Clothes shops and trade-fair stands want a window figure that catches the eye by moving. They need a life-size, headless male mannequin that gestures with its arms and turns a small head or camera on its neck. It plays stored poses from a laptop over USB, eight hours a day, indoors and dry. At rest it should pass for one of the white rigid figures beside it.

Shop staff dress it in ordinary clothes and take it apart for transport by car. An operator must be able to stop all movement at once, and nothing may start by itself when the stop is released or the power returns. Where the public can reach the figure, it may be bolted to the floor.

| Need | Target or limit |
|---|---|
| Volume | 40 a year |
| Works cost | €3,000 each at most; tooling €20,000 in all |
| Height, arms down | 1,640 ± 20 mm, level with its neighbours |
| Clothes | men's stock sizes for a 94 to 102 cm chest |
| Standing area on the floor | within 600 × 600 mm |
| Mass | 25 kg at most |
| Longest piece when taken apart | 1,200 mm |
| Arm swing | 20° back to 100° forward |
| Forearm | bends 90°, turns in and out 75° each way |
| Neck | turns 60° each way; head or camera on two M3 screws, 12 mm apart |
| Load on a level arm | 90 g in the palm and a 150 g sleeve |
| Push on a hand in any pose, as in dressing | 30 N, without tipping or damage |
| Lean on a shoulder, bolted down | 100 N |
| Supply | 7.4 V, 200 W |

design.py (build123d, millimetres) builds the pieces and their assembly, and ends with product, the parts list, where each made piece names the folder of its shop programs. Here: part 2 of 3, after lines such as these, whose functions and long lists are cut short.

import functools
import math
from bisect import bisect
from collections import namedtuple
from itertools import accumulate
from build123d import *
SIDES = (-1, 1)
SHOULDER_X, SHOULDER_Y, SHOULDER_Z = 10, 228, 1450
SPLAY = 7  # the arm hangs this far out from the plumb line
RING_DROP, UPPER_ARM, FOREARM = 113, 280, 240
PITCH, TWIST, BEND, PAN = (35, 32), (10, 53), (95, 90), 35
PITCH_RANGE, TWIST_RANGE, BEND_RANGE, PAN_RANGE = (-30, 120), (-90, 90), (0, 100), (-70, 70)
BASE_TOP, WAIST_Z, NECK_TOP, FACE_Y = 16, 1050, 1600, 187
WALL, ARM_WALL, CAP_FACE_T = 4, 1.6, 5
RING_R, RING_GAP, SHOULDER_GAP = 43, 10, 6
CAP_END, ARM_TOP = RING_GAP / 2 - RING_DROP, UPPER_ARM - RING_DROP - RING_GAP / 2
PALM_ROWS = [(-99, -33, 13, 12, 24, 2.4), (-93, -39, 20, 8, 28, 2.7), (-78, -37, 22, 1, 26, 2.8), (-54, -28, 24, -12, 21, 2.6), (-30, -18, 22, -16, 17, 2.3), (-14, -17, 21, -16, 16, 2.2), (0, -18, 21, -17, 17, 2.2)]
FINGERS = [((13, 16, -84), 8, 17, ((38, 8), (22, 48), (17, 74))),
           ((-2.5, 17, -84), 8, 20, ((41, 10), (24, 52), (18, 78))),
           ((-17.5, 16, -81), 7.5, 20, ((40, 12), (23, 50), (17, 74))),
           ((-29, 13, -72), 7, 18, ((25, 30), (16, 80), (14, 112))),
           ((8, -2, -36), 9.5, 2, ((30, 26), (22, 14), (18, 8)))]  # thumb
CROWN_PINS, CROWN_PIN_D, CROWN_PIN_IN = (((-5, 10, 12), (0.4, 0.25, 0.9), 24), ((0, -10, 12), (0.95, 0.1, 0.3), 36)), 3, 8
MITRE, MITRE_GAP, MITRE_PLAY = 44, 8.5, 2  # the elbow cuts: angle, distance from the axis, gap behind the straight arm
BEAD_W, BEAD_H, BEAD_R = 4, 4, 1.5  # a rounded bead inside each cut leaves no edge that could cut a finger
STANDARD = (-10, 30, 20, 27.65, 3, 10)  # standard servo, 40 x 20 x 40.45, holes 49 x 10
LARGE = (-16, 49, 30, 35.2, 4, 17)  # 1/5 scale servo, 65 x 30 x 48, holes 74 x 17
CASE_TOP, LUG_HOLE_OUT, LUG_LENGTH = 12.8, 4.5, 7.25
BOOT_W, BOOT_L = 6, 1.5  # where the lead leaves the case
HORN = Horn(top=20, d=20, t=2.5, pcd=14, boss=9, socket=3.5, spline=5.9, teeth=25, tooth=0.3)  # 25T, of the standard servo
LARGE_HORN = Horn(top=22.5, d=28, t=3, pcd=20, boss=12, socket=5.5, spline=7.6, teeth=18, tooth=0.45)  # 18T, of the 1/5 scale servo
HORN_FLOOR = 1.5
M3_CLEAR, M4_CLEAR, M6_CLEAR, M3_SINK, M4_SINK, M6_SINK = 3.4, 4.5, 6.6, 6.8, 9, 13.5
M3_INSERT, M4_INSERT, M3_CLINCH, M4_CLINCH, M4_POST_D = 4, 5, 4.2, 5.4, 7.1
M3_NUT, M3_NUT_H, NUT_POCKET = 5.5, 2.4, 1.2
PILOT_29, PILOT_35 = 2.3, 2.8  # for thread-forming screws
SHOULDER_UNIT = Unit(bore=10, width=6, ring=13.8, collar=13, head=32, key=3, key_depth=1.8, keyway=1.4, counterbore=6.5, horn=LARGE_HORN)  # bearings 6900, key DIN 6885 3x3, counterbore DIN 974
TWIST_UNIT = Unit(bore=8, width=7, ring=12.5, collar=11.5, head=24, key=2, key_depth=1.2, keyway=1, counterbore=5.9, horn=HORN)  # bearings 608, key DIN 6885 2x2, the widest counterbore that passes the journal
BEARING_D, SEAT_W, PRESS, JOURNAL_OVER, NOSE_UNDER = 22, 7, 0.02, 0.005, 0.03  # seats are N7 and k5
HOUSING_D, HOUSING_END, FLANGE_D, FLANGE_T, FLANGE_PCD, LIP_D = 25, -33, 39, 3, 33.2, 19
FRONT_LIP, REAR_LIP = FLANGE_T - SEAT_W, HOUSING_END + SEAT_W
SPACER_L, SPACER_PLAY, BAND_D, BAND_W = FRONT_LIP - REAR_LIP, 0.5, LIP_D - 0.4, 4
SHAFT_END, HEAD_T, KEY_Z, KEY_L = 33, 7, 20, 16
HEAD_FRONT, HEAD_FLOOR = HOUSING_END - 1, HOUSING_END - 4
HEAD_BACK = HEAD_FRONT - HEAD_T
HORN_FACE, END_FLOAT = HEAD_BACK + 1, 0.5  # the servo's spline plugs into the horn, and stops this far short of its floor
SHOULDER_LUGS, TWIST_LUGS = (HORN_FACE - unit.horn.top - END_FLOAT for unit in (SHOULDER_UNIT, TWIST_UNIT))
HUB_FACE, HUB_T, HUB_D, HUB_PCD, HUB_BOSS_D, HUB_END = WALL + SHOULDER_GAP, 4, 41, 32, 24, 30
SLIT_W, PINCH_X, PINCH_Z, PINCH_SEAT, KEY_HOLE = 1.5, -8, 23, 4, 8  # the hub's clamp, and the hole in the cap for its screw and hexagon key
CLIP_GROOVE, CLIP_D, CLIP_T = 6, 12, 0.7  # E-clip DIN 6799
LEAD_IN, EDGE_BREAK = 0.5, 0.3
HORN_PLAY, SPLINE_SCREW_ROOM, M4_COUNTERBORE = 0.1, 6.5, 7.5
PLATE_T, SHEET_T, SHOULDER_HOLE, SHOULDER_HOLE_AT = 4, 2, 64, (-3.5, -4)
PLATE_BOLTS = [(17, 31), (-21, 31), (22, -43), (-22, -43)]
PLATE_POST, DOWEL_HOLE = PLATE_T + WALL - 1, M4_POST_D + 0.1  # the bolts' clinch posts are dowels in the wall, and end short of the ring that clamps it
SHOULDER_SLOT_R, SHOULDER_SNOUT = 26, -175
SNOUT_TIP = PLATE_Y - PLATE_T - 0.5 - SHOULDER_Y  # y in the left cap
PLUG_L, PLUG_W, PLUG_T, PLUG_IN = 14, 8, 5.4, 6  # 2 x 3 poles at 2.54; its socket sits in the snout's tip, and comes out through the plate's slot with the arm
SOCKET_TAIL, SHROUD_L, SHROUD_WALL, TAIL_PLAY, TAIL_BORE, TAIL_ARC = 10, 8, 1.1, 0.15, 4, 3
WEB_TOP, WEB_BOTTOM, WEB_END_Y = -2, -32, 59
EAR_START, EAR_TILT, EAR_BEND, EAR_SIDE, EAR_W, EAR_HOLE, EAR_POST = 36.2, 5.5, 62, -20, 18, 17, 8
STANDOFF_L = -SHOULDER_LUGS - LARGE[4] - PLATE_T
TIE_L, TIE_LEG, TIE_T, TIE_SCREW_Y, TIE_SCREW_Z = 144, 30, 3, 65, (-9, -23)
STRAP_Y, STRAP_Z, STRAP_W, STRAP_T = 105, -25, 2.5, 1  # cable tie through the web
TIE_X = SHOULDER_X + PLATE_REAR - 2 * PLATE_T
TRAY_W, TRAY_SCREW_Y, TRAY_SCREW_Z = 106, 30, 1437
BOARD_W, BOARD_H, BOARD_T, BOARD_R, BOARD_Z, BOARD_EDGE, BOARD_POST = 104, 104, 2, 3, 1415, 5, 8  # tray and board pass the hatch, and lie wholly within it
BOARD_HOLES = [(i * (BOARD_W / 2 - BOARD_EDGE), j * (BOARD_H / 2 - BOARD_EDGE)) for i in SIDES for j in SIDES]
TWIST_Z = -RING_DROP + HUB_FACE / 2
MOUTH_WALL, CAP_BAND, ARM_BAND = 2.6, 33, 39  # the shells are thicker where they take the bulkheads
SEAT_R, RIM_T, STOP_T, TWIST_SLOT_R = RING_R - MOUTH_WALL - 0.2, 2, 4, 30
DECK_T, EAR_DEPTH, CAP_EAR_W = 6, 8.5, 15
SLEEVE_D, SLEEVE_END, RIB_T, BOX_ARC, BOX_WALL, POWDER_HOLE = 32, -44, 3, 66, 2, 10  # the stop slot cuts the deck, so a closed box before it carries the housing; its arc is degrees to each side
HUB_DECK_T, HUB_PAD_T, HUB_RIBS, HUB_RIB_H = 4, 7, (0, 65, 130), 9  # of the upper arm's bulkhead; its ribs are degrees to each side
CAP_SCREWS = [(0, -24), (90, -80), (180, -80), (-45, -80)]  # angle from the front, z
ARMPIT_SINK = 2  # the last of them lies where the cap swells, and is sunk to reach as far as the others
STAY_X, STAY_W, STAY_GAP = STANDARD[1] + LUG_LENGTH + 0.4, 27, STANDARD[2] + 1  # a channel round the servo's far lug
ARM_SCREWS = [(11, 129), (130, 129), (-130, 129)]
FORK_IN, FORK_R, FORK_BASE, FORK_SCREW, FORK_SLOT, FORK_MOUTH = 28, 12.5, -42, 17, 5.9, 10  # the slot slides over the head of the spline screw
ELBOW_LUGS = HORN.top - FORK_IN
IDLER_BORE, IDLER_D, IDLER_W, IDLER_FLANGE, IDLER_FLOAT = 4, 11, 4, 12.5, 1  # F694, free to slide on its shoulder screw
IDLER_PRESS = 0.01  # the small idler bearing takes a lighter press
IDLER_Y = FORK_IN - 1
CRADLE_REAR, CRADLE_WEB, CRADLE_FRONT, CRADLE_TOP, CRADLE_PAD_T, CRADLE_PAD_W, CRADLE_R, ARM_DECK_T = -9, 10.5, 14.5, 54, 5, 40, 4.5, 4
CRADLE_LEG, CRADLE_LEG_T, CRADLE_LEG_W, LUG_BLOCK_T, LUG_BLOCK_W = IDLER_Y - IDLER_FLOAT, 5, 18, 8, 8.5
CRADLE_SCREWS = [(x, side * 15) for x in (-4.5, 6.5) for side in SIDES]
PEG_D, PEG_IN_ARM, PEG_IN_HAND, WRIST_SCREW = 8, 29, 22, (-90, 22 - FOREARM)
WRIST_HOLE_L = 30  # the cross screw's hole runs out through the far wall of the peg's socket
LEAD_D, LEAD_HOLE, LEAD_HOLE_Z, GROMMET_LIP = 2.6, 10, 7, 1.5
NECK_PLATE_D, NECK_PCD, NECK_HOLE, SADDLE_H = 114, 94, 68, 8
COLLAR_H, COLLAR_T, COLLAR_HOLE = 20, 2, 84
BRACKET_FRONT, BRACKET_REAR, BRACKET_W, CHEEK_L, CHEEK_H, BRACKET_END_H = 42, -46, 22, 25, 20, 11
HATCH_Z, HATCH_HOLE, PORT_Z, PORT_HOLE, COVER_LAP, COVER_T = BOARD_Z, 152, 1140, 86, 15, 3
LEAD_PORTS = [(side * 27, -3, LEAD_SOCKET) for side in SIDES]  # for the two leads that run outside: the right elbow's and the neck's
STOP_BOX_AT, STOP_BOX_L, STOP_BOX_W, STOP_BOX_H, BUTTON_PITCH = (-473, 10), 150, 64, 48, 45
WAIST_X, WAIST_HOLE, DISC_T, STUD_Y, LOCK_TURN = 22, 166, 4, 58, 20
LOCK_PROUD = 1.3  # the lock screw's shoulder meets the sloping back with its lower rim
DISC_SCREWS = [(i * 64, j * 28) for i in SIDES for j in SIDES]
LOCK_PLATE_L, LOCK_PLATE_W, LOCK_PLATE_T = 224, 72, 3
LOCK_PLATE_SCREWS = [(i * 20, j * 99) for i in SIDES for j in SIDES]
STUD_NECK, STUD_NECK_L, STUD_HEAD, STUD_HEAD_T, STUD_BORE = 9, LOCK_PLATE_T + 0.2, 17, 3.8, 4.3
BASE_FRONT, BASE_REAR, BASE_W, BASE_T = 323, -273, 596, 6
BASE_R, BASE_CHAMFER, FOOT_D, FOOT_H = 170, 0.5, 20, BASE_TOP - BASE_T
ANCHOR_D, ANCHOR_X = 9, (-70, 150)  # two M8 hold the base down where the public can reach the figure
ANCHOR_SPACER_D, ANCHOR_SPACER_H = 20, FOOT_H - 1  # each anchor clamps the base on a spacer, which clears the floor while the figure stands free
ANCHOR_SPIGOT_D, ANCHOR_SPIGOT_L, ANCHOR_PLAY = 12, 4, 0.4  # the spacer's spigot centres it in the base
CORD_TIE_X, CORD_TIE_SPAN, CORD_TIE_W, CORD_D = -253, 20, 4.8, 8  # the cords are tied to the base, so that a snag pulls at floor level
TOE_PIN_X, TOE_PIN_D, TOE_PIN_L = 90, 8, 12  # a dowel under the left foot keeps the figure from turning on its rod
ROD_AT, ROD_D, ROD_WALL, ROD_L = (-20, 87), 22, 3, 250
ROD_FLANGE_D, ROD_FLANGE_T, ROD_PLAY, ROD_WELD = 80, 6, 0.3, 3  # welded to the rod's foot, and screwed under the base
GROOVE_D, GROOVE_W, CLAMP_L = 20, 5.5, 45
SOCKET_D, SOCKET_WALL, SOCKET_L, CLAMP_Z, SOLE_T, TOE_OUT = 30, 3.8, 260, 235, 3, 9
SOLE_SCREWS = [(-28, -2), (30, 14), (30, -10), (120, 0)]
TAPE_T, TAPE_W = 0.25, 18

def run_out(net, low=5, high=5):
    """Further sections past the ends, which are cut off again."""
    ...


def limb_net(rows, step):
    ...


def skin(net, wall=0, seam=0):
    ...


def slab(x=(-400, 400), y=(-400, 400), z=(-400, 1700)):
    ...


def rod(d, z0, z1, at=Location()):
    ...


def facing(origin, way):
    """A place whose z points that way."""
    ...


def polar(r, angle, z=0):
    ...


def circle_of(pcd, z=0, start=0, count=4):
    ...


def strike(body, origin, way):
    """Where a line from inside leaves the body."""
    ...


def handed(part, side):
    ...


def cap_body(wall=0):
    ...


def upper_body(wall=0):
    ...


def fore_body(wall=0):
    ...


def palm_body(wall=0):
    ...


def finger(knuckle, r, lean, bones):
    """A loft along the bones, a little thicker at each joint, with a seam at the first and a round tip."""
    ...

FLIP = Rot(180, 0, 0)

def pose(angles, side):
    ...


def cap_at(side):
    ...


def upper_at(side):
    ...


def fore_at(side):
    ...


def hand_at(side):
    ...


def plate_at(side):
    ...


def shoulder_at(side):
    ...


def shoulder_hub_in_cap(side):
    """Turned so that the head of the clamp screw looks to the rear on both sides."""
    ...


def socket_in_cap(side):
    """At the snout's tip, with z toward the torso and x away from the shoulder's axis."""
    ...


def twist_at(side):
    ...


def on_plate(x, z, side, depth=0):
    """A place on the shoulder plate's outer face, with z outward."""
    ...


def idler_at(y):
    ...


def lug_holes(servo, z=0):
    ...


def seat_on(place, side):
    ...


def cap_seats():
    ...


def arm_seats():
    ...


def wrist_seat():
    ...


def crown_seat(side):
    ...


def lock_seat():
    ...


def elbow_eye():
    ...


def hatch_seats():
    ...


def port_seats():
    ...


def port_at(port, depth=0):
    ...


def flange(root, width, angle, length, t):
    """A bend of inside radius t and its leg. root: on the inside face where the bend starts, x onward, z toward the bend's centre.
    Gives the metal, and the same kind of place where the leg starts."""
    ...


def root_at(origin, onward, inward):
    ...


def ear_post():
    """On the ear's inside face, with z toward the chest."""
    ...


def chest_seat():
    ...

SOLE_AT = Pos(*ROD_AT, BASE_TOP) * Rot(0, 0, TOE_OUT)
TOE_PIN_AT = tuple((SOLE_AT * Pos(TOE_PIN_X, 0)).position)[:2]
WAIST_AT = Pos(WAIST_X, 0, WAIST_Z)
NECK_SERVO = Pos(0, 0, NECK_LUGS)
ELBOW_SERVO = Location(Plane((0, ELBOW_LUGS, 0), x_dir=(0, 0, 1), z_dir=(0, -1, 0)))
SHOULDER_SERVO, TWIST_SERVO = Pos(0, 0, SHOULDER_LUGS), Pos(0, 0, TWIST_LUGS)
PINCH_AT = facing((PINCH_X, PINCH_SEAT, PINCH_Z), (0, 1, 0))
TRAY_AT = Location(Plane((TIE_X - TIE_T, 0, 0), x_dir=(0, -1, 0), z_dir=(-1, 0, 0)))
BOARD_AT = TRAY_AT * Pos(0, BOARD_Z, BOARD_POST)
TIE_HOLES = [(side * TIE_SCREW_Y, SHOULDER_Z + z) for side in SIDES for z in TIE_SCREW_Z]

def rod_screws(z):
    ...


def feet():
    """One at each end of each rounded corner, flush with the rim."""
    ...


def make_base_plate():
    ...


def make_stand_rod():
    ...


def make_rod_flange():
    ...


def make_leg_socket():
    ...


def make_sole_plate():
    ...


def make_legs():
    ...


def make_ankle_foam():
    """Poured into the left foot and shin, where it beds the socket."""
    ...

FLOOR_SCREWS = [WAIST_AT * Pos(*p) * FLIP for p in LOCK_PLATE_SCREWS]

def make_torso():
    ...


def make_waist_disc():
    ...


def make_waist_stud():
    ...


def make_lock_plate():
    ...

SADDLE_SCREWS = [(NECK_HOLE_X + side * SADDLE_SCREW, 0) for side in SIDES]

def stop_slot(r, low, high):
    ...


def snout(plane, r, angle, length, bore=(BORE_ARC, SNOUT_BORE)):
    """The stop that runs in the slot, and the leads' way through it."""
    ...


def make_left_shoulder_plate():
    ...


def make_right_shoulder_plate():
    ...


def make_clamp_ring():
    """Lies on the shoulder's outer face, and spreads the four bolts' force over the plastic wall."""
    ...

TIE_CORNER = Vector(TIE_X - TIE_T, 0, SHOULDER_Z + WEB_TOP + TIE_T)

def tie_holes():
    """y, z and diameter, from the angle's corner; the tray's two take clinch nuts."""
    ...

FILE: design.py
def make_tie_bar():
    with BuildPart() as bar:
        with BuildSketch(Plane.XZ):
            Rectangle(TIE_LEG, TIE_T, align=(Align.MIN, Align.MAX))
            Rectangle(TIE_T, TIE_LEG, align=(Align.MIN, Align.MAX))
        extrude(amount=TIE_L / 2, both=True)
        for y, z, d in tie_holes():
            with Locations(facing((0, y, z), (-1, 0, 0))):
                Hole(d / 2)
    return bar.part


def make_board_tray():
    with BuildPart() as tray:
        with BuildSketch():
            RectangleRounded(TRAY_W, TRAY_W, 6)
            RectangleRounded(BOARD_W - 36, BOARD_H / 2 - 18, 6, align=(Align.CENTER, Align.MAX), mode=Mode.SUBTRACT)
            with Locations(*BOARD_HOLES):
                Circle(M3_CLINCH / 2, mode=Mode.SUBTRACT)
            with Locations(*((side * TRAY_SCREW_Y, TRAY_SCREW_Z - BOARD_Z) for side in SIDES)):
                Circle(M4_CLEAR / 2, mode=Mode.SUBTRACT)
        extrude(amount=SHEET_T)
    return tray.part


def make_servo_board():
    with BuildPart() as board:
        with BuildSketch():
            RectangleRounded(BOARD_W, BOARD_H, BOARD_R)
            with Locations(*BOARD_HOLES):
                Circle(3.2 / 2, mode=Mode.SUBTRACT)
        extrude(amount=BOARD_T)
    return board.part


# ---- Bearing units, with outlines as (radius, z). All four share the housing; the shoulders have the stouter shaft

def housing_outline():
    seat, body, rim, c = (BEARING_D - PRESS) / 2, HOUSING_D / 2, FLANGE_D / 2, EDGE_BREAK
    return [(seat + c, FLANGE_T), (rim - c, FLANGE_T), (rim, FLANGE_T - c), (rim, 0), (body, 0), (body, HOUSING_END + LEAD_IN), (body - LEAD_IN, HOUSING_END), (seat + c, HOUSING_END), (seat, HOUSING_END + c),
            (seat, REAR_LIP), (LIP_D / 2, REAR_LIP), (LIP_D / 2, FRONT_LIP), (seat, FRONT_LIP), (seat, FLANGE_T - c)]


def revolved(outline):
    with BuildPart() as turned:
        with BuildSketch(Plane.XZ):
            Polygon(*outline, align=None)
        revolve(axis=Axis.Z)
    return turned.part


def make_bearing_housing():
    with BuildPart() as housing:
        add(revolved(housing_outline()))
        with Locations(*circle_of(FLANGE_PCD, FLANGE_T, 45)):
            Hole(M3_CLEAR / 2, FLANGE_T)
    return housing.part


def spacer_part(unit):
    """Lies between the inner rings, and passes the force of the press from one to the other; its band keeps it centred until the shaft is in."""
    bore, tube, band, land = (unit.bore + SPACER_PLAY) / 2, unit.collar / 2, BAND_D / 2, (SPACER_L - BAND_W) / 2
    return revolved([(bore, 0), (tube, 0), (tube, land), (band, land), (band, land + BAND_W), (tube, land + BAND_W), (tube, SPACER_L), (bore, SPACER_L)])


def make_shoulder_spacer():
    return spacer_part(SHOULDER_UNIT)


def make_twist_spacer():
    return spacer_part(TWIST_UNIT)


def key_at(unit):
    """On the floor of the shaft's keyway, with z outward and x along the shaft."""
    return Location(Plane((unit.bore / 2 - unit.key_depth, 0, KEY_Z), x_dir=(0, 0, 1), z_dir=(1, 0, 0)))


def shaft_part(unit):
    nose, journal, collar, head = (unit.bore - NOSE_UNDER) / 2, (unit.bore + JOURNAL_OVER) / 2, unit.collar / 2, unit.head / 2
    rear, front = REAR_LIP - unit.width, FRONT_LIP + unit.width
    with BuildPart() as shaft:
        add(revolved([(0, HEAD_BACK), (head, HEAD_BACK), (head, HEAD_FRONT - LEAD_IN), (head - LEAD_IN, HEAD_FRONT), (collar, HEAD_FRONT), (collar, rear), (journal, rear),
                      (journal, front), (nose, front), (nose, SHAFT_END - LEAD_IN), (nose - LEAD_IN, SHAFT_END), (0, SHAFT_END)]))
        with Locations(Pos(0, 0, HEAD_BACK) * FLIP):
            Hole((unit.horn.d + HORN_PLAY) / 2, HORN_FACE - HEAD_BACK)  # pilot for the horn
        with Locations(*circle_of(unit.horn.pcd, HOUSING_END)):
            CounterBoreHole(M3_CLEAR / 2, unit.counterbore / 2, HOUSING_END - HEAD_FLOOR, HOUSING_END - HEAD_BACK)
        with BuildSketch(Plane(key_at(unit))):
            SlotOverall(KEY_L, unit.key)
        extrude(amount=unit.key, mode=Mode.SUBTRACT)
    return shaft.part


def make_shoulder_shaft():
    return shaft_part(SHOULDER_UNIT)


def make_joint_shaft():
    """Of the twist. The arm hangs on it, so a clip behind the hub catches it if the clamp is loosened."""
    with BuildPart() as shaft:
        add(shaft_part(TWIST_UNIT))
        with BuildSketch(Plane.XZ):
            with Locations((CLIP_GROOVE / 2, HUB_END)):
                Rectangle(TWIST_UNIT.bore, CLIP_T + 0.05, align=(Align.MIN, Align.MIN))
        revolve(axis=Axis.Z, mode=Mode.SUBTRACT)
    return shaft.part


def hub_part(unit):
    """The key carries the torque, and a screw across the slit takes the play out. The nose is a cone of 45 degrees, which leaves a wall over the keyway."""
    bore, collar, boss, rim, c = unit.bore / 2, unit.collar / 2, HUB_BOSS_D / 2, HUB_D / 2, EDGE_BREAK
    nose, back = FRONT_LIP + unit.width, HUB_FACE - HUB_T
    with BuildPart() as hub:
        add(revolved([(bore + c, nose), (collar, nose), (collar + back - nose, back), (rim, back), (rim, HUB_FACE), (boss, HUB_FACE), (boss, HUB_END - LEAD_IN), (boss - LEAD_IN, HUB_END), (bore, HUB_END), (bore, nose + c)]))
        with BuildSketch():
            Rectangle(bore + unit.keyway, unit.key, align=(Align.MIN, Align.CENTER))
            Rectangle(rim + 1, SLIT_W, align=(Align.MAX, Align.CENTER))
        extrude(amount=HUB_END, mode=Mode.SUBTRACT)
        with Locations(*(p * FLIP for p in circle_of(HUB_PCD, back, 45))):
            CounterSinkHole(M3_CLEAR / 2, M3_SINK / 2, HUB_T, counter_sink_angle=90)
        with Locations(PINCH_AT * Pos(0, 0, boss - PINCH_SEAT)):
            CounterBoreHole(M4_CLEAR / 2, M4_COUNTERBORE / 2, boss - PINCH_SEAT, boss)
            Hole(4 / 2, HUB_BOSS_D)  # M4
    return hub.part


def make_shoulder_hub():
    return hub_part(SHOULDER_UNIT)


def make_joint_hub():
    """Of the twist."""
    return hub_part(TWIST_UNIT)


def hub_pad(at):
    """What a printed piece adds and loses where the hub is screwed to it."""
    return rod(HUB_D + 2, HUB_FACE + 0.5, HUB_FACE + HUB_PAD_T, at), [rod(HUB_BOSS_D + 0.4, 0, HUB_END, at), *(rod(M3_INSERT, 0, HUB_FACE + 8, at * p) for p in circle_of(HUB_PCD, 0, 45))]


# ---- Arms: the left ones, mirrored for the right

def mouth_band(z0, z1):
    return rod(4 * RING_R, z0, z1) - rod(2 * (RING_R - MOUTH_WALL), z0, z1)


def plug_block(over, z0, z1):
    return slab((-PLUG_T / 2 - over, PLUG_T / 2 + over), (-PLUG_W / 2 - over, PLUG_W / 2 + over), (z0, z1))


@functools.cache
def cap_shell():
    face_inside = FACE_Y + SHOULDER_GAP + CAP_FACE_T - SHOULDER_Y
    stop, lead_way = snout(Plane.XZ.offset(-face_inside), SHOULDER_SLOT_R, SHOULDER_SNOUT, face_inside - SNOUT_TIP, (TAIL_ARC, TAIL_BORE))
    pocket = socket_in_cap(1) * plug_block(TAIL_PLAY, -SOCKET_TAIL, 1)
    pad, hub_holes = hub_pad(shoulder_hub_in_cap(1))
    with BuildPart() as cap:
        add(cap_body())
        add(cap_body(ARM_WALL) - slab(y=(-100, face_inside), z=(-64, 100)) - Rot(SPLAY, 0, 0) * mouth_band(CAP_END - 5, CAP_END + CAP_BAND), mode=Mode.SUBTRACT)
        add([pad, stop])
        for (_, z), seat in zip(CAP_SCREWS, cap_seats()):
            depth = (seat.position - (Rot(SPLAY, 0, 0) * Pos(0, 0, z)).position).length - SEAT_R
            add(rod(9, -depth, -0.5, seat))
        add([*hub_holes, lead_way, pocket, *(h for seat in cap_seats() for h in (rod(3.3, -9, 0, seat), rod(6.2, 0, 3 + ARMPIT_SINK, seat)))], mode=Mode.SUBTRACT)
    return cap.part


def key_hole(side):
    """Through the cap's back to the hub's clamp screw. One turn of it lets the arm slide off its shaft, which draws the arm's plug out into the open."""
    return rod(KEY_HOLE, HUB_BOSS_D, 2 * RING_R, shoulder_hub_in_cap(side) * PINCH_AT)


def crown_boss(side):
    return rod(3 * CROWN_PIN_D, -CROWN_PIN_IN - ARM_WALL, -1.2, crown_seat(side))


def crown_hole(side):
    return rod(CROWN_PIN_D + 0.2, -CROWN_PIN_IN, 2, crown_seat(side))


def make_left_shoulder_cap():
    with BuildPart() as left:
        add(cap_shell())
        add(crown_boss(1))
        add([crown_hole(1), key_hole(1)], mode=Mode.SUBTRACT)
    return left.part


def make_right_shoulder_cap():
    with BuildPart() as right:
        mirror(cap_shell(), about=Plane.XZ)
        add(crown_boss(-1))
        add([crown_hole(-1), key_hole(-1)], mode=Mode.SUBTRACT)
    return right.part


def bulkhead_ear(angle, width, depth, z0, z1):
    return (Rot(0, 0, angle) * slab((SEAT_R - depth, SEAT_R + 1), (-width / 2, width / 2), (z0, z1))) & rod(2 * SEAT_R - 0.1, z0, z1, Rot(0, 0, 45))


def radial_hole(angle, z, d, depth):
    return rod(d, SEAT_R - depth, SEAT_R + 2, facing((0, 0, z), polar(1, angle)))


def sector(r0, r1, arc, z0, z1):
    """Part of a ring, arc degrees to each side of x."""
    return Rot(0, 0, -arc) * Solid.revolve(Face(Wire.make_polygon([(r0, 0, z0), (r1, 0, z0), (r1, 0, z1), (r0, 0, z1)])), 2 * arc, Axis.Z)


def rib(angle, r0, r1, z0, z1):
    return Rot(0, 0, angle) * slab((r0, r1), (-RIB_T / 2, RIB_T / 2), (z0, z1))


def stay_nut():
    return facing((STAY_X + NUT_POCKET, 0, TWIST_Z - CAP_SCREWS[0][1]), (-1, 0, 0))


def make_servo_bulkhead():
    """Sits in the cap's mouth, and carries the twist servo and its bearing unit. The servo's posts stand on the housing's sleeve, so that spline and shaft stay in line."""
    mouth, lugs = TWIST_Z - CAP_END, TWIST_LUGS + STANDARD[4]
    (_, stay_z), (_, ear_z) = CAP_SCREWS[:2]
    stay_z, ear_z = TWIST_Z - stay_z, TWIST_Z - ear_z
    ears = sorted({side * angle % 360 for angle, _ in CAP_SCREWS[1:] for side in SIDES})  # for either arm
    bore, box_r = HOUSING_D / 2 + 0.15, SEAT_R - 0.5
    with BuildPart() as bulkhead:
        add(revolved([(bore, 0), (SEAT_R - RIM_T, 0), (SEAT_R - RIM_T, mouth + STOP_T), (RING_R - 0.6, mouth + STOP_T), (RING_R - 0.6, mouth), (SEAT_R, mouth), (SEAT_R, -9), (SEAT_R - 1, -10),
                      (SEAT_R - RIM_T, -10), (SEAT_R - RIM_T, -DECK_T), (SLEEVE_D / 2, -DECK_T), (SLEEVE_D / 2, SLEEVE_END), (bore, SLEEVE_END)]))
        add(sector(bore + 1, box_r, BOX_ARC, SLEEVE_END, -1) - sector(bore, box_r - BOX_WALL, BOX_ARC - 6, SLEEVE_END + RIB_T, 0))
        add([rod(POWDER_HOLE, SLEEVE_END - 1, SLEEVE_END + RIB_T + 1, Pos(polar(TWIST_SLOT_R - 4, side * BOX_ARC / 2))) for side in SIDES], mode=Mode.SUBTRACT)
        add(rib(0, bore + 1, SEAT_R - 1, SLEEVE_END, -1))
        add([bulkhead_ear(angle, CAP_EAR_W, EAR_DEPTH, ear_z - 5, -1) for angle in ears])
        add(bulkhead_ear(0, STAY_W, SEAT_R - STANDARD[1] - 1, stay_z - 6, -1) - slab((0, STAY_X), (-STAY_GAP / 2, STAY_GAP / 2), (stay_z - 7, lugs)))  # far post and stay
        add(slab((-21, STANDARD[0] - 0.6), (-9, 9), (lugs, -1)) - [rod(HORN.d + 1.5, lugs, 0), rod(HOUSING_D + 0.3, HEAD_BACK - 1, 0)])  # near post
        extrude(stop_slot(TWIST_SLOT_R, *(180 + a for a in TWIST_RANGE)), amount=-DECK_T, mode=Mode.SUBTRACT)
        add([rod(PILOT_29, 0, 9, p) for p in lug_holes(STANDARD, lugs)] + [rod(M3_INSERT, -7, 0, p) for p in circle_of(FLANGE_PCD, 0, 45)], mode=Mode.SUBTRACT)
        add([radial_hole(angle, ear_z, PILOT_29, EAR_DEPTH + 2) for angle in ears] + [radial_hole(0, stay_z, M3_CLEAR, 8)], mode=Mode.SUBTRACT)
        with BuildSketch(Plane(stay_nut())):
            RegularPolygon(M3_NUT / 2 + 0.1, 6, major_radius=False)
        extrude(amount=M3_NUT_H, mode=Mode.SUBTRACT)
    return bulkhead.part


def make_hub_bulkhead():
    """Sits in the upper arm's mouth, on the twist hub."""
    mouth = TWIST_Z + UPPER_ARM - ARM_TOP
    (front, z), (rear, _) = ARM_SCREWS[:2]
    ear_z = TWIST_Z + UPPER_ARM - z
    stop, lead_way = snout(Plane.XY.offset(0.5 - DECK_T), TWIST_SLOT_R, 180, DECK_T + HUB_FACE + HUB_PAD_T)
    hub_holes = hub_pad(Location())[1]
    with BuildPart() as bulkhead:
        add(revolved([(0, HUB_FACE), (SEAT_R - RIM_T, HUB_FACE), (SEAT_R - RIM_T, mouth - STOP_T), (RING_R - 0.6, mouth - STOP_T), (RING_R - 0.6, mouth), (SEAT_R, mouth), (SEAT_R, mouth + 8), (SEAT_R - 1, mouth + 9),
                      (SEAT_R - RIM_T, mouth + 9), (SEAT_R - RIM_T, HUB_FACE + HUB_DECK_T), (HUB_D / 2, HUB_FACE + HUB_PAD_T), (0, HUB_FACE + HUB_PAD_T)]))
        add([rib(angle, HUB_BOSS_D / 2, SEAT_R - RIM_T + 0.5, HUB_FACE + 1, HUB_FACE + HUB_RIB_H) for angle in sorted({side * a for a in HUB_RIBS for side in SIDES})])
        add([stop, bulkhead_ear(0, 25, EAR_DEPTH, HUB_FACE + 1, ear_z + 5), *(bulkhead_ear(side * rear, 10, EAR_DEPTH, HUB_FACE + 1, ear_z + 5) for side in SIDES)])
        add([*hub_holes, lead_way], mode=Mode.SUBTRACT)
        add([radial_hole(side * angle, ear_z, PILOT_29, EAR_DEPTH + 2) for angle in (front, rear) for side in SIDES], mode=Mode.SUBTRACT)
    return bulkhead.part


def mitre(angle, distance):
    """A cutting plane parallel to the elbow axis, whose normal leans back from z by angle."""
    way = Vector(0, 0, 1).rotate(Axis.Y, -angle)
    return Plane(way * distance, z_dir=way)


def cut_away(cut, depth):
    return Location(cut) * slab(z=(-100, depth))


def cut_edges(part, cuts):
    return list({e for f in part.faces().filter_by(GeomType.PLANE) for cut in cuts if f.is_coplanar(Plane(cut.origin, z_dir=-cut.z_dir)) for e in f.edges()})


@functools.cache
def make_left_upper_arm():
    cuts = [mitre(MITRE, MITRE_GAP), mitre(-MITRE, MITRE_PLAY - MITRE_GAP)]  # heel cut back so that the forearm's point passes as the arm straightens
    room = upper_body(ARM_WALL) - slab(z=(CRADLE_TOP, CRADLE_TOP + ARM_DECK_T)) - mouth_band(ARM_TOP - ARM_BAND, ARM_TOP + 5)
    with BuildPart() as arm:
        add(upper_body())
        add(upper_body(BEAD_W) & slab(z=(-30, CRADLE_TOP)), mode=Mode.SUBTRACT)
        for cut in cuts:
            split(bisect_by=cut)
        fillet(cut_edges(arm.part, cuts), BEAD_R)
        add(room - [cut_away(cut, BEAD_H) for cut in cuts], mode=Mode.SUBTRACT)
        add([rod(d, -1, ARM_DECK_T + 1, Pos(*p, CRADLE_TOP)) for d, spots in ((M3_CLEAR, CRADLE_SCREWS), (14, [(-20, 0), (27, 0)])) for p in spots], mode=Mode.SUBTRACT)
        add([h for seat in arm_seats() for h in (rod(3.3, -4, 0, seat), rod(6.2, 0, 3, seat))], mode=Mode.SUBTRACT)
    return arm.part


def make_right_upper_arm():
    with BuildPart() as right:
        mirror(make_left_upper_arm(), about=Plane.XZ)
    return right.part


def cradle_holes():
    """M3, each through a wall of that thickness: for the idler, the servo's lugs, and the screws from the arm's deck."""
    return [(idler_at(CRADLE_LEG), CRADLE_LEG_T), *((ELBOW_SERVO * p, LUG_BLOCK_T) for p in lug_holes(STANDARD)), *((Pos(*p, CRADLE_TOP), CRADLE_PAD_T) for p in CRADLE_SCREWS)]


LUG_BLOCKS = (STANDARD[0] - 0.5 - LUG_BLOCK_W, STANDARD[1] + 0.5)  # z of their lower sides
CRADLE_PAD = CRADLE_TOP - CRADLE_PAD_T
# y, z, anticlockwise from the inside corner under the pad
CRADLE_OUTLINE = [(ELBOW_LUGS, CRADLE_PAD), (ELBOW_LUGS, LUG_BLOCKS[0]), (ELBOW_LUGS + LUG_BLOCK_T, LUG_BLOCKS[0]), (CRADLE_LEG, -CRADLE_LEG_W / 2), (CRADLE_LEG, CRADLE_PAD - 6),
                  (CRADLE_PAD_W / 2, CRADLE_TOP), (-CRADLE_PAD_W / 2, CRADLE_TOP), (-CRADLE_PAD_W / 2, CRADLE_PAD)]


def make_elbow_cradle():
    """A spine before the servo, with two blocks for its lugs, a leg for the idler and a pad under the arm's deck. 30 N across the hand shears the spine with 55 MPa."""
    with BuildPart() as cradle:
        with BuildSketch(Plane.YZ.offset(CRADLE_WEB)):
            Polygon(*CRADLE_OUTLINE, align=None)
            fillet(vertices().sort_by_distance(CRADLE_OUTLINE[0])[0], CRADLE_R)
        extrude(amount=CRADLE_FRONT - CRADLE_WEB)
        with BuildSketch(Plane.YZ.offset(CRADLE_REAR)):
            with Locations(*((ELBOW_LUGS, z) for z in LUG_BLOCKS)):
                Rectangle(LUG_BLOCK_T, LUG_BLOCK_W, align=(Align.MIN, Align.MIN))
            with Locations((CRADLE_LEG, 0)):
                Rectangle(CRADLE_LEG_T, CRADLE_LEG_W, align=(Align.MAX, Align.CENTER))
            with Locations((0, CRADLE_PAD)):
                Rectangle(CRADLE_PAD_W, CRADLE_PAD_T, align=(Align.CENTER, Align.MIN))
        extrude(amount=CRADLE_WEB - CRADLE_REAR)
        for at, wall in cradle_holes():
            with Locations(at):
                Hole(3 / 2, wall)
    return cradle.part


def make_elbow_fork():
    t = SHEET_T
    with BuildPart() as fork:
        with BuildSketch(Plane.XY.offset(FORK_BASE)):
            Rectangle(2 * FORK_R, 2 * (FORK_IN - t))
            with Locations((0, FORK_SCREW), (0, -FORK_SCREW)):
                Circle(3.9 / 2, mode=Mode.SUBTRACT)
        extrude(amount=t)
        for side in SIDES:
            add(flange(root_at((0, side * (FORK_IN - t), FORK_BASE + t), (0, side, 0), (0, 0, 1)), 2 * FORK_R, 90, -FORK_BASE - 2 * t, t)[0])
            add(rod(2 * FORK_R, FORK_IN, FORK_IN + t, facing((0, 0, 0), (0, side, 0))))
        with BuildSketch(Plane(ELBOW_SERVO).offset(HORN.top)):
            with Locations((FORK_R, 0)):
                SlotCenterToCenter(2 * FORK_R, FORK_SLOT)
                Polygon((-FORK_R / 2, -FORK_SLOT / 2), (0, -FORK_MOUTH / 2), (0, FORK_MOUTH / 2), (-FORK_R / 2, FORK_SLOT / 2), align=None)
            with Locations(*circle_of(HORN.pcd)[1:]):
                Circle(M3_CLEAR / 2)
        extrude(amount=t, mode=Mode.SUBTRACT)
        with Locations(idler_at(FORK_IN + t)):
            Hole((IDLER_D - IDLER_PRESS) / 2, t + 1)
    return fork.part


@functools.cache
def make_left_forearm():
    seat, socket_top, cut = wrist_seat(), PEG_IN_ARM - FOREARM, mitre(180 - MITRE, MITRE_GAP)
    with BuildPart() as arm:
        add(fore_body())
        add(fore_body(BEAD_W), mode=Mode.SUBTRACT)
        split(bisect_by=cut)
        fillet(cut_edges(arm.part, [cut]), BEAD_R)
        add(fore_body(ARM_WALL) - cut_away(cut, BEAD_H), mode=Mode.SUBTRACT)
        add((fore_body(ARM_WALL / 2) & slab(z=(FORK_BASE - 3, FORK_BASE))) - cut_away(cut, BEAD_H - 0.3))  # the fork's deck
        add([rod(9, FORK_BASE - 14, FORK_BASE - 1, Pos(0, s * FORK_SCREW)) for s in SIDES] + [rod(PEG_D + 7, 1 - FOREARM, socket_top + 2), rod(8, -16, -0.8, seat)])
        add([rod(PILOT_35, FORK_BASE - 15, FORK_BASE + 1, Pos(0, s * FORK_SCREW)) for s in SIDES] + [rod(d, FORK_BASE - 4, FORK_BASE + 1, Pos(x, 0)) for x, d in ((-19, 12), (22, 16))], mode=Mode.SUBTRACT)
        add([rod(PEG_D + 0.25, -FOREARM - 1, socket_top + 3), rod(M3_CLEAR, -WRIST_HOLE_L, 0, seat), rod(6.2, 0, 3, seat)], mode=Mode.SUBTRACT)
    return arm.part


def make_right_forearm():
    with BuildPart() as right:
        mirror(make_left_forearm(), about=Plane.XZ)
        add(rod(LEAD_HOLE, -6, 3, elbow_eye()), mode=Mode.SUBTRACT)  # the elbow's lead leaves here
    return right.part


PEG_HOLE_Z = WRIST_SCREW[1] + FOREARM


def make_wrist_peg():
    with BuildPart() as peg:
        with BuildSketch(Plane.XY.offset(-PEG_IN_HAND)):
            Circle(PEG_D / 2)
        extrude(amount=PEG_IN_HAND + PEG_IN_ARM)
        chamfer(peg.edges().filter_by(GeomType.CIRCLE), LEAD_IN)
        with Locations(facing((0, 0, PEG_HOLE_Z), (1, 0, 0))):
            Hole(3 / 2)  # M3
    return peg.part


@functools.cache
def hand_body():
    return palm_body().fuse(*(finger(*f) for f in FINGERS))


@functools.cache
def make_left_hand():
    with BuildPart() as palm:
        add(hand_body())
        add(palm_body(2.2), mode=Mode.SUBTRACT)
        add([rod(PEG_D + 0.15, -PEG_IN_HAND, 1), *(rod(5, -PEG_IN_HAND - 8, 1, Pos(x, 0)) for x in (-9.5, 12))], mode=Mode.SUBTRACT)  # peg socket and powder holes
    return palm.part


def make_right_hand():
    with BuildPart() as right:
        mirror(make_left_hand(), about=Plane.XZ)
    return right.part


# ---- Bought parts

HEADS = {"ISO7380": {3: (5.7, 1.65), 4: (7.6, 2.2)}, "ISO7380-2": {4: (9.4, 2.2)}, "ISO4762": {3: (5.5, 3), 4: (7, 4)}, "ISO7045": {3: (5.6, 2.4)},
         "TAPPING": {2.9: (5.5, 2.4), 3.5: (6.6, 2.9)}, "ISO10642": {3: (6.72, 1.86), 4: (8.96, 2.48), 6: (13.44, 3.72)}}


def make_screw(kind, d, length):
    (across, high), r = HEADS[kind][d], d / 2
    top = 0 if kind == "ISO10642" else high
    head = [(r, -high), (across / 2, 0)] if not top else [(r, 0), (across / 2, 0), (across / 2, high * (0.9 if kind == "ISO4762" else 0.3)), (across * (0.45 if kind == "ISO4762" else 0.3), high)]
    with BuildPart() as screw:
        add(revolved([(0, -length), (r - 0.35, -length), (r, 0.35 - length), *head, (0, top)]))
        with BuildSketch(Plane.XY.offset(top)):
            RegularPolygon(0.33 * d, 6, major_radius=False)
        extrude(amount=-0.6 * high, mode=Mode.SUBTRACT)
    return screw.part


def make_ring(outside, bore, z0, z1):
    return revolved([(bore / 2, z0), (outside / 2, z0), (outside / 2, z1), (bore / 2, z1)])


def make_bearing_ring(unit, seat):
    """One ring of the unit's bearing; the balls and shields are drawn with the outer one."""
    r, c, parting = seat / 2, math.copysign(EDGE_BREAK, unit.ring - seat), unit.ring / 2
    return revolved([(parting, 0), (r + c, 0), (r, EDGE_BREAK), (r, unit.width - EDGE_BREAK), (r + c, unit.width), (parting, unit.width)])


def make_key(unit):
    with BuildPart() as key:
        with BuildSketch():
            SlotOverall(KEY_L, unit.key)
        extrude(amount=unit.key)
    return key.part


def make_clip():
    with BuildPart() as clip:
        with BuildSketch():
            Circle(CLIP_D / 2)
            Circle(CLIP_GROOVE / 2, mode=Mode.SUBTRACT)
            Rectangle(CLIP_D, 0.85 * CLIP_GROOVE, align=(Align.MAX, Align.CENTER), mode=Mode.SUBTRACT)
        extrude(amount=CLIP_T)
    return clip.part


def make_dowel(d, length):
    r, c = d / 2, d / 10
    return revolved([(0, 0), (r - c, 0), (r, c), (r, length - c), (r - c, length), (0, length)])


def make_anchor_spacer():
    bore, spigot, rim = ANCHOR_D / 2, ANCHOR_SPIGOT_D / 2, ANCHOR_SPACER_D / 2
    return revolved([(bore, -ANCHOR_SPACER_H), (rim, -ANCHOR_SPACER_H), (rim, 0), (spigot, 0), (spigot, ANCHOR_SPIGOT_L - LEAD_IN), (spigot - LEAD_IN, ANCHOR_SPIGOT_L), (bore, ANCHOR_SPIGOT_L)])


def make_clinch_nut():
    return revolved([(2, -0.9), (M4_CLINCH / 2, -0.9), (M4_CLINCH / 2, 0), (3.95, 0), (3.95, 2), (2, 2)])


def make_hexagon(across, bore, high):
    with BuildPart() as nut:
        with BuildSketch():
            RegularPolygon(across / 2, 6, major_radius=False)
            Circle(bore / 2, mode=Mode.SUBTRACT)
        extrude(amount=high)
    return nut.part

def make_servo_case(servo, horn):
    near, far, wide, deep, lug, _ = servo
    with BuildPart() as case:
        with BuildSketch(Plane.XY.offset(-deep)):
            with Locations(((near + far) / 2, 0)):
                RectangleRounded(far - near, wide, 1.5)
        extrude(amount=deep + CASE_TOP)
        with BuildSketch(Plane.XZ):  # the gear cap falls toward the motor
            Polygon((far - 7, CASE_TOP), (far - 5, CASE_TOP - 2.5), (far, CASE_TOP - 3.3), (far, CASE_TOP), align=None)
        extrude(amount=wide, both=True, mode=Mode.SUBTRACT)
        with BuildSketch():
            with Locations(((near + far) / 2, 0)):
                RectangleRounded(far - near + 2 * LUG_LENGTH, wide - 1.5, 1.5)
            with Locations(*lug_holes(servo)):
                Circle(4.3 / 2, mode=Mode.SUBTRACT)
        extrude(amount=lug)
        add([rod(horn.boss + 4, CASE_TOP - 1, CASE_TOP + 1.7), slab((near - BOOT_L, near + 1), (-BOOT_W / 2, BOOT_W / 2), (1.5 - deep, 5.5 - deep))])
        add(rod(horn.spline + 0.15, 4, CASE_TOP + 2), mode=Mode.SUBTRACT)
    return case.part


def spline(horn, z0):
    teeth = [polar(horn.spline / 2 - horn.tooth * (k % 2), 180 * k / horn.teeth, z0) for k in range(2 * horn.teeth)]
    return Solid.extrude(Face(Wire.make_polygon(teeth)), (0, 0, horn.top - HORN_FLOOR - z0))


def make_servo_output(horn):
    with BuildPart() as output:
        add([rod(horn.spline + 0.1, 4, CASE_TOP + 1.7), spline(horn, CASE_TOP + 1)])
        add(rod(3, horn.top - 9, horn.top), mode=Mode.SUBTRACT)
    return output.part


def make_horn(horn):
    with BuildPart() as disc:
        add([rod(horn.boss, horn.top - HORN_FLOOR - horn.socket, horn.top), rod(horn.d, horn.top - horn.t, horn.top)])
        add([spline(horn, 0), rod(3.2, 0, horn.top), *(rod(3, 0, horn.top, p) for p in circle_of(horn.pcd))], mode=Mode.SUBTRACT)
    return disc.part


def make_idler_outer():
    rim, seat = IDLER_FLANGE / 2, IDLER_D / 2
    return revolved([(3.8, 0), (rim, 0), (rim, 1), (seat, 1), (seat, IDLER_W), (3.8, IDLER_W), (3.8, IDLER_W - 0.3), (3.2, IDLER_W - 0.3), (3.2, 0.3), (3.8, 0.3)])


def make_idler_screw():
    """A shoulder screw, from the face that seats on the cradle."""
    r, length = IDLER_BORE / 2 - 0.015, IDLER_W + 2 * IDLER_FLOAT
    with BuildPart() as screw:
        add(revolved([(0, -CRADLE_LEG_T), (1.5, -CRADLE_LEG_T), (1.5, 0), (r, 0), (r, length), (3, length), (3, length + 3), (0, length + 3)]))
        with BuildSketch(Plane.XY.offset(length + 3)):
            RegularPolygon(1, 6, major_radius=False)
        extrude(amount=-2, mode=Mode.SUBTRACT)
    return screw.part


def make_thumb_screw(d, length):
    r, knob, top = d / 2, 1.5 * d, 2 * d + 1.5
    return revolved([(0, -length), (r - 0.5, -length), (r, 0.5 - length), (r, 0), (d, 0), (d, knob), (2 * d - 0.5, knob), (2 * d, knob + 0.5), (2 * d, top - 0.5), (2 * d - 0.5, top), (0, top)])


def make_stop_box():
    with BuildPart() as box:
        with BuildSketch():
            RectangleRounded(STOP_BOX_L, STOP_BOX_W, 6)
        extrude(amount=STOP_BOX_H)
        fillet(box.edges().group_by(Axis.Z)[-1], 3)
        add(rod(14, 0, 12, facing((STOP_BOX_L / 2, 0, 12), (1, 0, 0))))  # its gland
    return box.part


def make_stop_button():
    return revolved([(0, 0), (14, 0), (14, 8), (9, 8), (9, 18), (20, 18), (20, 25), (15, 30), (0, 32)])


def make_start_button():
    return revolved([(0, 0), (14, 0), (14, 9), (11, 9), (11, 7), (0, 7)])


def make_socket(d, deep):
    r = d / 2
    return revolved([(0, -deep), (r - 2, -deep), (r - 2, -11), (r, -11), (r, 0), (r + 2.5, 0), (r + 2.5, 2), (r, 2), (r, 7), (r - 1.5, 7), (r - 1.5, 1), (0, 1)])


def make_plug(d, length):
    r = d / 2
    return revolved([(0, 1), (r - 1.5, 1), (r - 1.5, 7), (1.2 * r, 7), (1.2 * r, length / 2), (r - 1, length / 2 + 1), (r - 2, length), (0, length)])


def make_grommet(wall):
    """Pushed in from inside: a pull on the lead seats its flange, and a bead keeps it in the hole."""
    r, lip, bead, bore = LEAD_HOLE / 2, LEAD_HOLE / 2 + 2, LEAD_HOLE / 2 + 0.5, 3
    return revolved([(bore, -wall - GROMMET_LIP), (lip - 1, -wall - GROMMET_LIP), (lip, -wall), (r, -wall), (r, 0), (bead, 0.3), (r - 0.5, GROMMET_LIP), (bore, GROMMET_LIP)])


def make_stop_tie():
    """Drawn tight on a lead behind its grommet, where its head takes a pull."""
    with BuildPart() as tie:
        add([rod(LEAD_D + 2 * STRAP_T, -STRAP_W, 0), slab((LEAD_D / 2, LEAD_D / 2 + 4), (-2, 2), (-STRAP_W - 1, 0))])
        Hole(LEAD_D / 2)
    return tie.part


def make_web_tie(leads):
    """Through the web's hole, and round its lower edge and the leads."""
    high = STRAP_Z - 2 - WEB_BOTTOM + leads * (LEAD_D + 0.2)
    with BuildPart() as tie:
        with BuildSketch(Plane.XZ):
            with Locations((0, STRAP_Z - 2 - high / 2)):
                RectangleRounded(PLATE_T + 2 * STRAP_T, high + 2 * STRAP_T, STRAP_T)
                Rectangle(PLATE_T, high, mode=Mode.SUBTRACT)
        extrude(amount=STRAP_W / 2, both=True)
        add(slab((-PLATE_T / 2 - 4, -PLATE_T / 2), (-2, 2), (WEB_BOTTOM - 2, WEB_BOTTOM + 2)))
    return tie.part


def make_cord_tie():
    """Through two holes in the base, and over the cords."""
    t, high = 1.3, BASE_T + CORD_D + 0.2
    with BuildPart() as tie:
        with BuildSketch(Plane.YZ):
            with Locations((0, high / 2 - BASE_T)):
                RectangleRounded(CORD_TIE_SPAN + 2 * t, high + 2 * t, t)
                Rectangle(CORD_TIE_SPAN, high, mode=Mode.SUBTRACT)
        extrude(amount=CORD_TIE_W / 2, both=True)
        add(slab((-3.5, 3.5), (CORD_TIE_SPAN / 2, CORD_TIE_SPAN / 2 + 6), (2, 8)))
    return tie.part


def make_arm_socket():
    """Ends the leads that run inside an arm."""
    with BuildPart() as socket:
        add([plug_block(0, -SOCKET_TAIL, 0), plug_block(SHROUD_WALL, 0, SHROUD_L)])
        add(plug_block(0, SHROUD_L - PLUG_IN, SHROUD_L), mode=Mode.SUBTRACT)
    return socket.part


def make_arm_plug():
    """Ends the torso's leads to an arm."""
    with BuildPart() as plug:
        with BuildSketch():
            RectangleRounded(PLUG_T, PLUG_W, 0.5)
        extrude(amount=PLUG_L)
    return plug.part


def make_tape(body, centre, way, along, length, side=1):
    way = Vector(way).normalized()
    plane = Plane(Vector(centre) - way * 20, x_dir=Vector(along) - way * Vector(along).dot(way), z_dir=way)
    rings = []
    for i in range(-2, 3):
        under = [strike(body, plane.from_local_coords((length * i / 4, TAPE_W * j / 4)), way) + way * 0.04 for j in range(-2, 3)]
        over = [p + way * TAPE_T for p in reversed(under)]
        rings.append(Wire([Edge.make_spline(under), Edge.make_line(under[-1], over[0]), Edge.make_spline(over), Edge.make_line(over[-1], under[0])]))
    return handed(Solid.make_loft(rings), side)


def make_wrist_tape(side):
    net = run_out(limb_net(PALM_ROWS, 5), 0, 4)[-16:]
    return handed(((skin(net, -0.05 - TAPE_T, 3) & slab(z=(-27, -0.2))) - skin(net, -0.05, 3)).solid(), side)


def make_bracket_tape():
    out, x = BRACKET_W / 2 + 2 * SHEET_T, BRACKET_REAR + 3
    with BuildPart() as tape:
        with BuildSketch(Plane.YZ.offset(x)):
            with Locations((0, SHEET_T - CHEEK_H)):
                RectangleRounded(2 * (out + TAPE_T), 2 * (CHEEK_H + TAPE_T), 2 * SHEET_T + TAPE_T)
                RectangleRounded(2 * out, 2 * CHEEK_H, 2 * SHEET_T, mode=Mode.SUBTRACT)
                Rectangle(4 * out, 2 * CHEEK_H, align=(Align.CENTER, Align.MAX), mode=Mode.SUBTRACT)
        extrude(amount=CHEEK_L)
    return tape.part


# ---- Where the small parts go. Right comes before left; the bearing units are shoulders, then twists; the standard horns are twists, elbows, neck.

UNITS = (SHOULDER_UNIT, SHOULDER_UNIT, TWIST_UNIT, TWIST_UNIT)


def unit_places():
    fixed = [shoulder_at(s) for s in SIDES] + [twist_at(s) for s in SIDES]
    return fixed, [cap_at(s) * shoulder_hub_in_cap(s) for s in SIDES] + [twist_at(s) * Rot(0, 0, s * pose(TWIST, s)) for s in SIDES]


def small_places():
    fixed, turned = unit_places()
    elbows, forks = [upper_at(s) * ELBOW_SERVO for s in SIDES], [fore_at(s) * ELBOW_SERVO for s in SIDES]
    horns = [at * Pos(0, 0, HORN_FACE - unit.horn.top) for at, unit in zip(turned, UNITS)] + forks + [NECK_SERVO * Rot(0, 0, PAN)]
    tie = lambda x, way: [facing((x, y, z), (way, 0, 0)) for y, z in TIE_HOLES]
    return {
        "Foot": feet(),
        "Anchor spacer": [Pos(x, 0, FOOT_H) for x in ANCHOR_X],
        "Rod screw": rod_screws(BASE_TOP),
        "Sole screw": [SOLE_AT * Pos(*p) * FLIP for p in SOLE_SCREWS],
        "Sole insert": [SOLE_AT * Pos(*p, SOLE_T) * FLIP for p in SOLE_SCREWS],
        "Disc insert": [WAIST_AT * Pos(*p) for p in DISC_SCREWS],
        "Torso insert": circle_of(NECK_PCD, NECK_TOP, 45) + [p * Pos(0, 0, -1) for p in hatch_seats() + port_seats()],
        "Thumb screw": [facing((ROD_AT[0] - GROOVE_D / 2 - CLAMP_L, ROD_AT[1], CLAMP_Z), (-1, 0, 0))],
        "Disc screw": [WAIST_AT * Pos(*p, DISC_T) for p in DISC_SCREWS],
        "Waist stud": [WAIST_AT * Pos(0, s * STUD_Y, DISC_T) for s in SIDES],
        "Stud screw": [WAIST_AT * Pos(0, s * STUD_Y, DISC_T + STUD_NECK_L + STUD_HEAD_T) for s in SIDES],
        "Floor screw": FLOOR_SCREWS,
        "Floor nut": [WAIST_AT * Pos(*p, WALL + LOCK_PLATE_T) for p in LOCK_PLATE_SCREWS],
        "Lock screw": [lock_seat() * Pos(0, 0, LOCK_PROUD)],
        "Plate nut": [plate_at(s) * on_plate(*p, s, PLATE_T) for s in SIDES for p in PLATE_BOLTS],
        "Clamp ring": [plate_at(s) * Pos(0, s * (WALL + SHEET_T / 2), 0) for s in SIDES],
        "Plate screw": [plate_at(s) * on_plate(*p, s, -WALL - SHEET_T) for s in SIDES for p in PLATE_BOLTS],
        "Ear post": [seat_on(plate_at(1) * ear_post(), s) for s in SIDES],
        "Chest screw": [seat_on(chest_seat(), s) for s in SIDES],
        "Servo post": [at * p for at in fixed[:2] for p in lug_holes(LARGE, -PLATE_T - STANDOFF_L)],
        "Post screw": [at * p for at in fixed[:2] for p in lug_holes(LARGE)],
        "Large servo screw": [at * p * FLIP for at in fixed[:2] for p in lug_holes(LARGE, SHOULDER_LUGS)],
        "Web nut": tie(TIE_X + PLATE_T, 1),
        "Tie screw": tie(TIE_X - TIE_T, -1),
        "Tray nut": [TRAY_AT * Pos(s * TRAY_SCREW_Y, TRAY_SCREW_Z, -TIE_T) * FLIP for s in SIDES],
        "Tray screw": [TRAY_AT * Pos(s * TRAY_SCREW_Y, TRAY_SCREW_Z, SHEET_T) for s in SIDES],
        "Board post": [TRAY_AT * Pos(x, BOARD_Z + y) for x, y in BOARD_HOLES],
        "Board screw": [BOARD_AT * Pos(*p, BOARD_T) for p in BOARD_HOLES],
        "Bearing": [at * seat for at in fixed for seat in (Pos(0, 0, FRONT_LIP), Pos(0, 0, REAR_LIP) * FLIP)],
        "Spacer": [at * Pos(0, 0, REAR_LIP) for at in turned],
        "Housing screw": [at * p for at in fixed for p in circle_of(FLANGE_PCD, FLANGE_T, 45)],
        "Housing insert": [at * p for at in fixed[2:] for p in circle_of(FLANGE_PCD, 0, 45)],
        "Horn": horns,
        "Output": [at * SHOULDER_SERVO for at in turned[:2]] + [at * TWIST_SERVO for at in turned[2:]] + horns[4:],
        "Spline screw": [at * Pos(0, 0, HORN.top) for at in horns[4:]],
        "Shaft screw": [at * p for at, unit in zip(turned, UNITS) for p in circle_of(unit.horn.pcd, HEAD_FLOOR)],
        "Key": [at * key_at(unit) for at, unit in zip(turned, UNITS)],
        "Clamp screw": [at * PINCH_AT for at in turned],
        "Shaft clip": [at * Pos(0, 0, HUB_END) for at in turned[2:]],
        "Hub screw": [at * p * FLIP for at in turned for p in circle_of(HUB_PCD, HUB_FACE - HUB_T, 45)],
        "Hub insert": [at * p * FLIP for at in turned for p in circle_of(HUB_PCD, HUB_FACE, 45)],
        "Twist servo screw": [at * p * FLIP for at in fixed[2:] for p in lug_holes(STANDARD, TWIST_LUGS)],
        "Stay nut": [at * stay_nut() for at in fixed[2:]],
        "Stay screw": [cap_at(s) * seat_on(cap_seats()[0], s) for s in SIDES],
        "Crown pin": [cap_at(s) * crown_seat(s) * Pos(0, 0, -CROWN_PIN_IN) for s in SIDES],
        "Cap screw": [cap_at(s) * seat_on(p, s) for s in SIDES for p in cap_seats()[1:]],
        "Arm screw": [upper_at(s) * seat_on(p, s) for s in SIDES for p in arm_seats()],
        "Arm socket": [cap_at(s) * socket_in_cap(s) for s in SIDES],
        "Arm plug": [cap_at(s) * socket_in_cap(s) * Pos(0, 0, SHROUD_L - PLUG_IN) for s in SIDES],
        "Lead socket": [port_at(port) for port in LEAD_PORTS],
        "Lead socket nut": [port_at(port, COVER_T) * FLIP for port in LEAD_PORTS],
        "Elbow servo screw": [at * p for at in elbows for p in lug_holes(STANDARD, STANDARD[4])],
        "Cradle screw": [upper_at(s) * Pos(*p, CRADLE_TOP + ARM_DECK_T) for s in SIDES for p in CRADLE_SCREWS],
        "Idler": [upper_at(s) * idler_at(IDLER_Y) for s in SIDES],
        "Idler screw": [upper_at(s) * idler_at(CRADLE_LEG) for s in SIDES],
        "Horn screw": [at * p for at in forks for p in circle_of(HORN.pcd, HORN.top + SHEET_T)[1:]] + [horns[6] * p for p in circle_of(HORN.pcd, HORN.top + SHEET_T)],
        "Fork screw": [fore_at(s) * Pos(0, k * FORK_SCREW, FORK_BASE + SHEET_T) for s in SIDES for k in SIDES],
        "Wrist peg": [hand_at(s) * Rot(0, 0, s * WRIST_SCREW[0]) for s in SIDES],
        "Wrist screw": [fore_at(s) * seat_on(wrist_seat(), s) for s in SIDES],
        "Neck servo screw": [NECK_SERVO * p for p in lug_holes(STANDARD, STANDARD[4])],
        "Saddle screw": [Pos(*p, NECK_TOP) * FLIP for p in SADDLE_SCREWS],
        "Neck plate screw": circle_of(NECK_PCD, NECK_TOP + SHEET_T + COLLAR_T, 45),
        "Cover screw": [p * Pos(0, 0, COVER_T + 1.5) for p in hatch_seats() + port_seats()]}


if __name__ == "__main__":
    place = small_places()
    fixed, turned = unit_places()
    bracket_at, stop_box_at = place["Horn"][6] * Pos(0, 0, HORN.top), Pos(*STOP_BOX_AT)
    standard_case, output = make_servo_case(STANDARD, HORN), make_servo_output(HORN)
    button_m3 = {length: make_screw("ISO7380", 3, length) for length in (5, 6, 8, 10, 12, 25)}
    button_m4 = {length: make_screw("ISO7380", 4, length) for length in (8, 10, 12)}
    cap_m4, tapping_29 = make_screw("ISO4762", 4, 12), make_screw("TAPPING", 2.9, 9.5)
    insert, short_insert, nut_m4 = make_ring(M3_INSERT, 3, -5, 0), make_ring(M3_INSERT, 3, -WALL, 0), make_clinch_nut()
    splay = Rot(SPLAY, 0, 0)
    on_cap = lambda *p: (splay * Pos(*p)).position

    def each(places, part):
        return [at * part for at in places]

    assembly = Compound(children=[
        Pos(0, 0, BASE_TOP - BASE_T) * make_base_plate(),  # Base plate-1
        *each(place["Foot"], revolved([(0, -FOOT_H), (0.42 * FOOT_D, -FOOT_H), (FOOT_D / 2, 0), (0, 0)])),  # Foot
        *each(place["Anchor spacer"], make_anchor_spacer()),  # Anchor spacer
        Pos(*ROD_AT, BASE_TOP) * make_stand_rod(),  # Stand rod-1
        SOLE_AT * Pos(0, 0, -BASE_T - ROD_FLANGE_T) * make_rod_flange(),  # Rod flange-1
        *each(place["Rod screw"], make_screw("ISO10642", 6, 12)),  # Rod screw
        Pos(*TOE_PIN_AT, BASE_TOP - BASE_T) * make_dowel(TOE_PIN_D, TOE_PIN_L),  # Toe dowel-1
        Pos(CORD_TIE_X, 0, BASE_TOP) * make_cord_tie(),  # Cord tie-1
        SOLE_AT * make_sole_plate(),  # Sole plate-1
        Pos(*ROD_AT, BASE_TOP) * make_leg_socket(),  # Leg socket-1
        *each(place["Sole screw"], make_screw("ISO10642", 3, 8)),  # Sole screw
        *each(place["Thumb screw"], make_thumb_screw(5, CLAMP_L)),  # Thumb screw
        Location() * make_legs(),  # Legs-1
        Location() * make_ankle_foam(),  # Ankle foam-1
        *each(place["Sole insert"], short_insert),  # Sole insert
        *each(place["Disc insert"], make_ring(M4_INSERT, 4, -WALL, 0)),  # Disc insert
        WAIST_AT * make_waist_disc(),  # Waist disc-1
        *each(place["Disc screw"], button_m4[8]),  # Disc screw
        *each(place["Waist stud"], make_waist_stud()),  # Waist stud
        *each(place["Stud screw"], button_m4[12]),  # Stud screw
        Location() * make_torso(),  # Torso-1
        *each(place["Torso insert"], short_insert),  # Torso insert
        WAIST_AT * Pos(0, 0, WALL) * make_lock_plate(),  # Lock plate-1
        *each(place["Floor nut"], nut_m4),  # Floor nut
        *each(place["Floor screw"], make_screw("ISO10642", 4, 10)),  # Floor screw
        *each(place["Lock screw"], make_thumb_screw(5, CLAMP_L)),  # Lock screw
        plate_at(-1) * make_right_shoulder_plate(),  # Right shoulder plate-1
        plate_at(1) * make_left_shoulder_plate(),  # Left shoulder plate-1
        *each(place["Plate nut"], make_ring(M4_POST_D, 4, 0, PLATE_POST)),  # Plate nut
        *each(place["Clamp ring"], make_clamp_ring()),  # Clamp ring
        *each(place["Plate screw"], button_m4[10]),  # Plate screw
        *each(place["Ear post"], make_ring(M4_POST_D, 4, 0, EAR_POST)),  # Ear post
        *each(place["Chest screw"], button_m4[10]),  # Chest screw
        *each(place["Servo post"], make_hexagon(7, 4, STANDOFF_L)),  # Servo post
        *each(place["Post screw"], make_screw("ISO10642", 4, 12)),  # Post screw
        *each([at * SHOULDER_SERVO for at in fixed[:2]], make_servo_case(LARGE, LARGE_HORN)),  # Shoulder servo
        *each(place["Output"][:2], make_servo_output(LARGE_HORN)),  # Shoulder servo output
        *each(place["Large servo screw"], cap_m4),  # Large servo screw
        Pos(TIE_CORNER) * make_tie_bar(),  # Tie bar-1
        *each(place["Web nut"], nut_m4),  # Web nut
        *each(place["Tie screw"], make_screw("ISO7380-2", 4, 12)),  # Tie screw
        *each(place["Tray nut"], nut_m4),  # Tray nut
        Pos(TIE_X + PLATE_T / 2, -STRAP_Y, SHOULDER_Z) * make_web_tie(1),  # Right web tie-1
        Pos(TIE_X + PLATE_T / 2, STRAP_Y, SHOULDER_Z) * make_web_tie(2),  # Left web tie-1
        TRAY_AT * Pos(0, BOARD_Z) * make_board_tray(),  # Board tray-1
        *each(place["Tray screw"], button_m4[8]),  # Tray screw
        *each(place["Board post"], make_ring(M3_CLINCH, 3, 0, BOARD_POST)),  # Board post
        BOARD_AT * make_servo_board(),  # Servo board-1
        *each(place["Board screw"], button_m3[6]),  # Board screw
        *each(fixed, make_bearing_housing()),  # Bearing housing
        *each(place["Bearing"][:4], make_bearing_ring(SHOULDER_UNIT, BEARING_D)),  # Shoulder bearing outer
        *each(place["Bearing"][:4], make_bearing_ring(SHOULDER_UNIT, SHOULDER_UNIT.bore)),  # Shoulder bearing inner
        *each(place["Bearing"][4:], make_bearing_ring(TWIST_UNIT, BEARING_D)),  # Bearing outer
        *each(place["Bearing"][4:], make_bearing_ring(TWIST_UNIT, TWIST_UNIT.bore)),  # Bearing inner
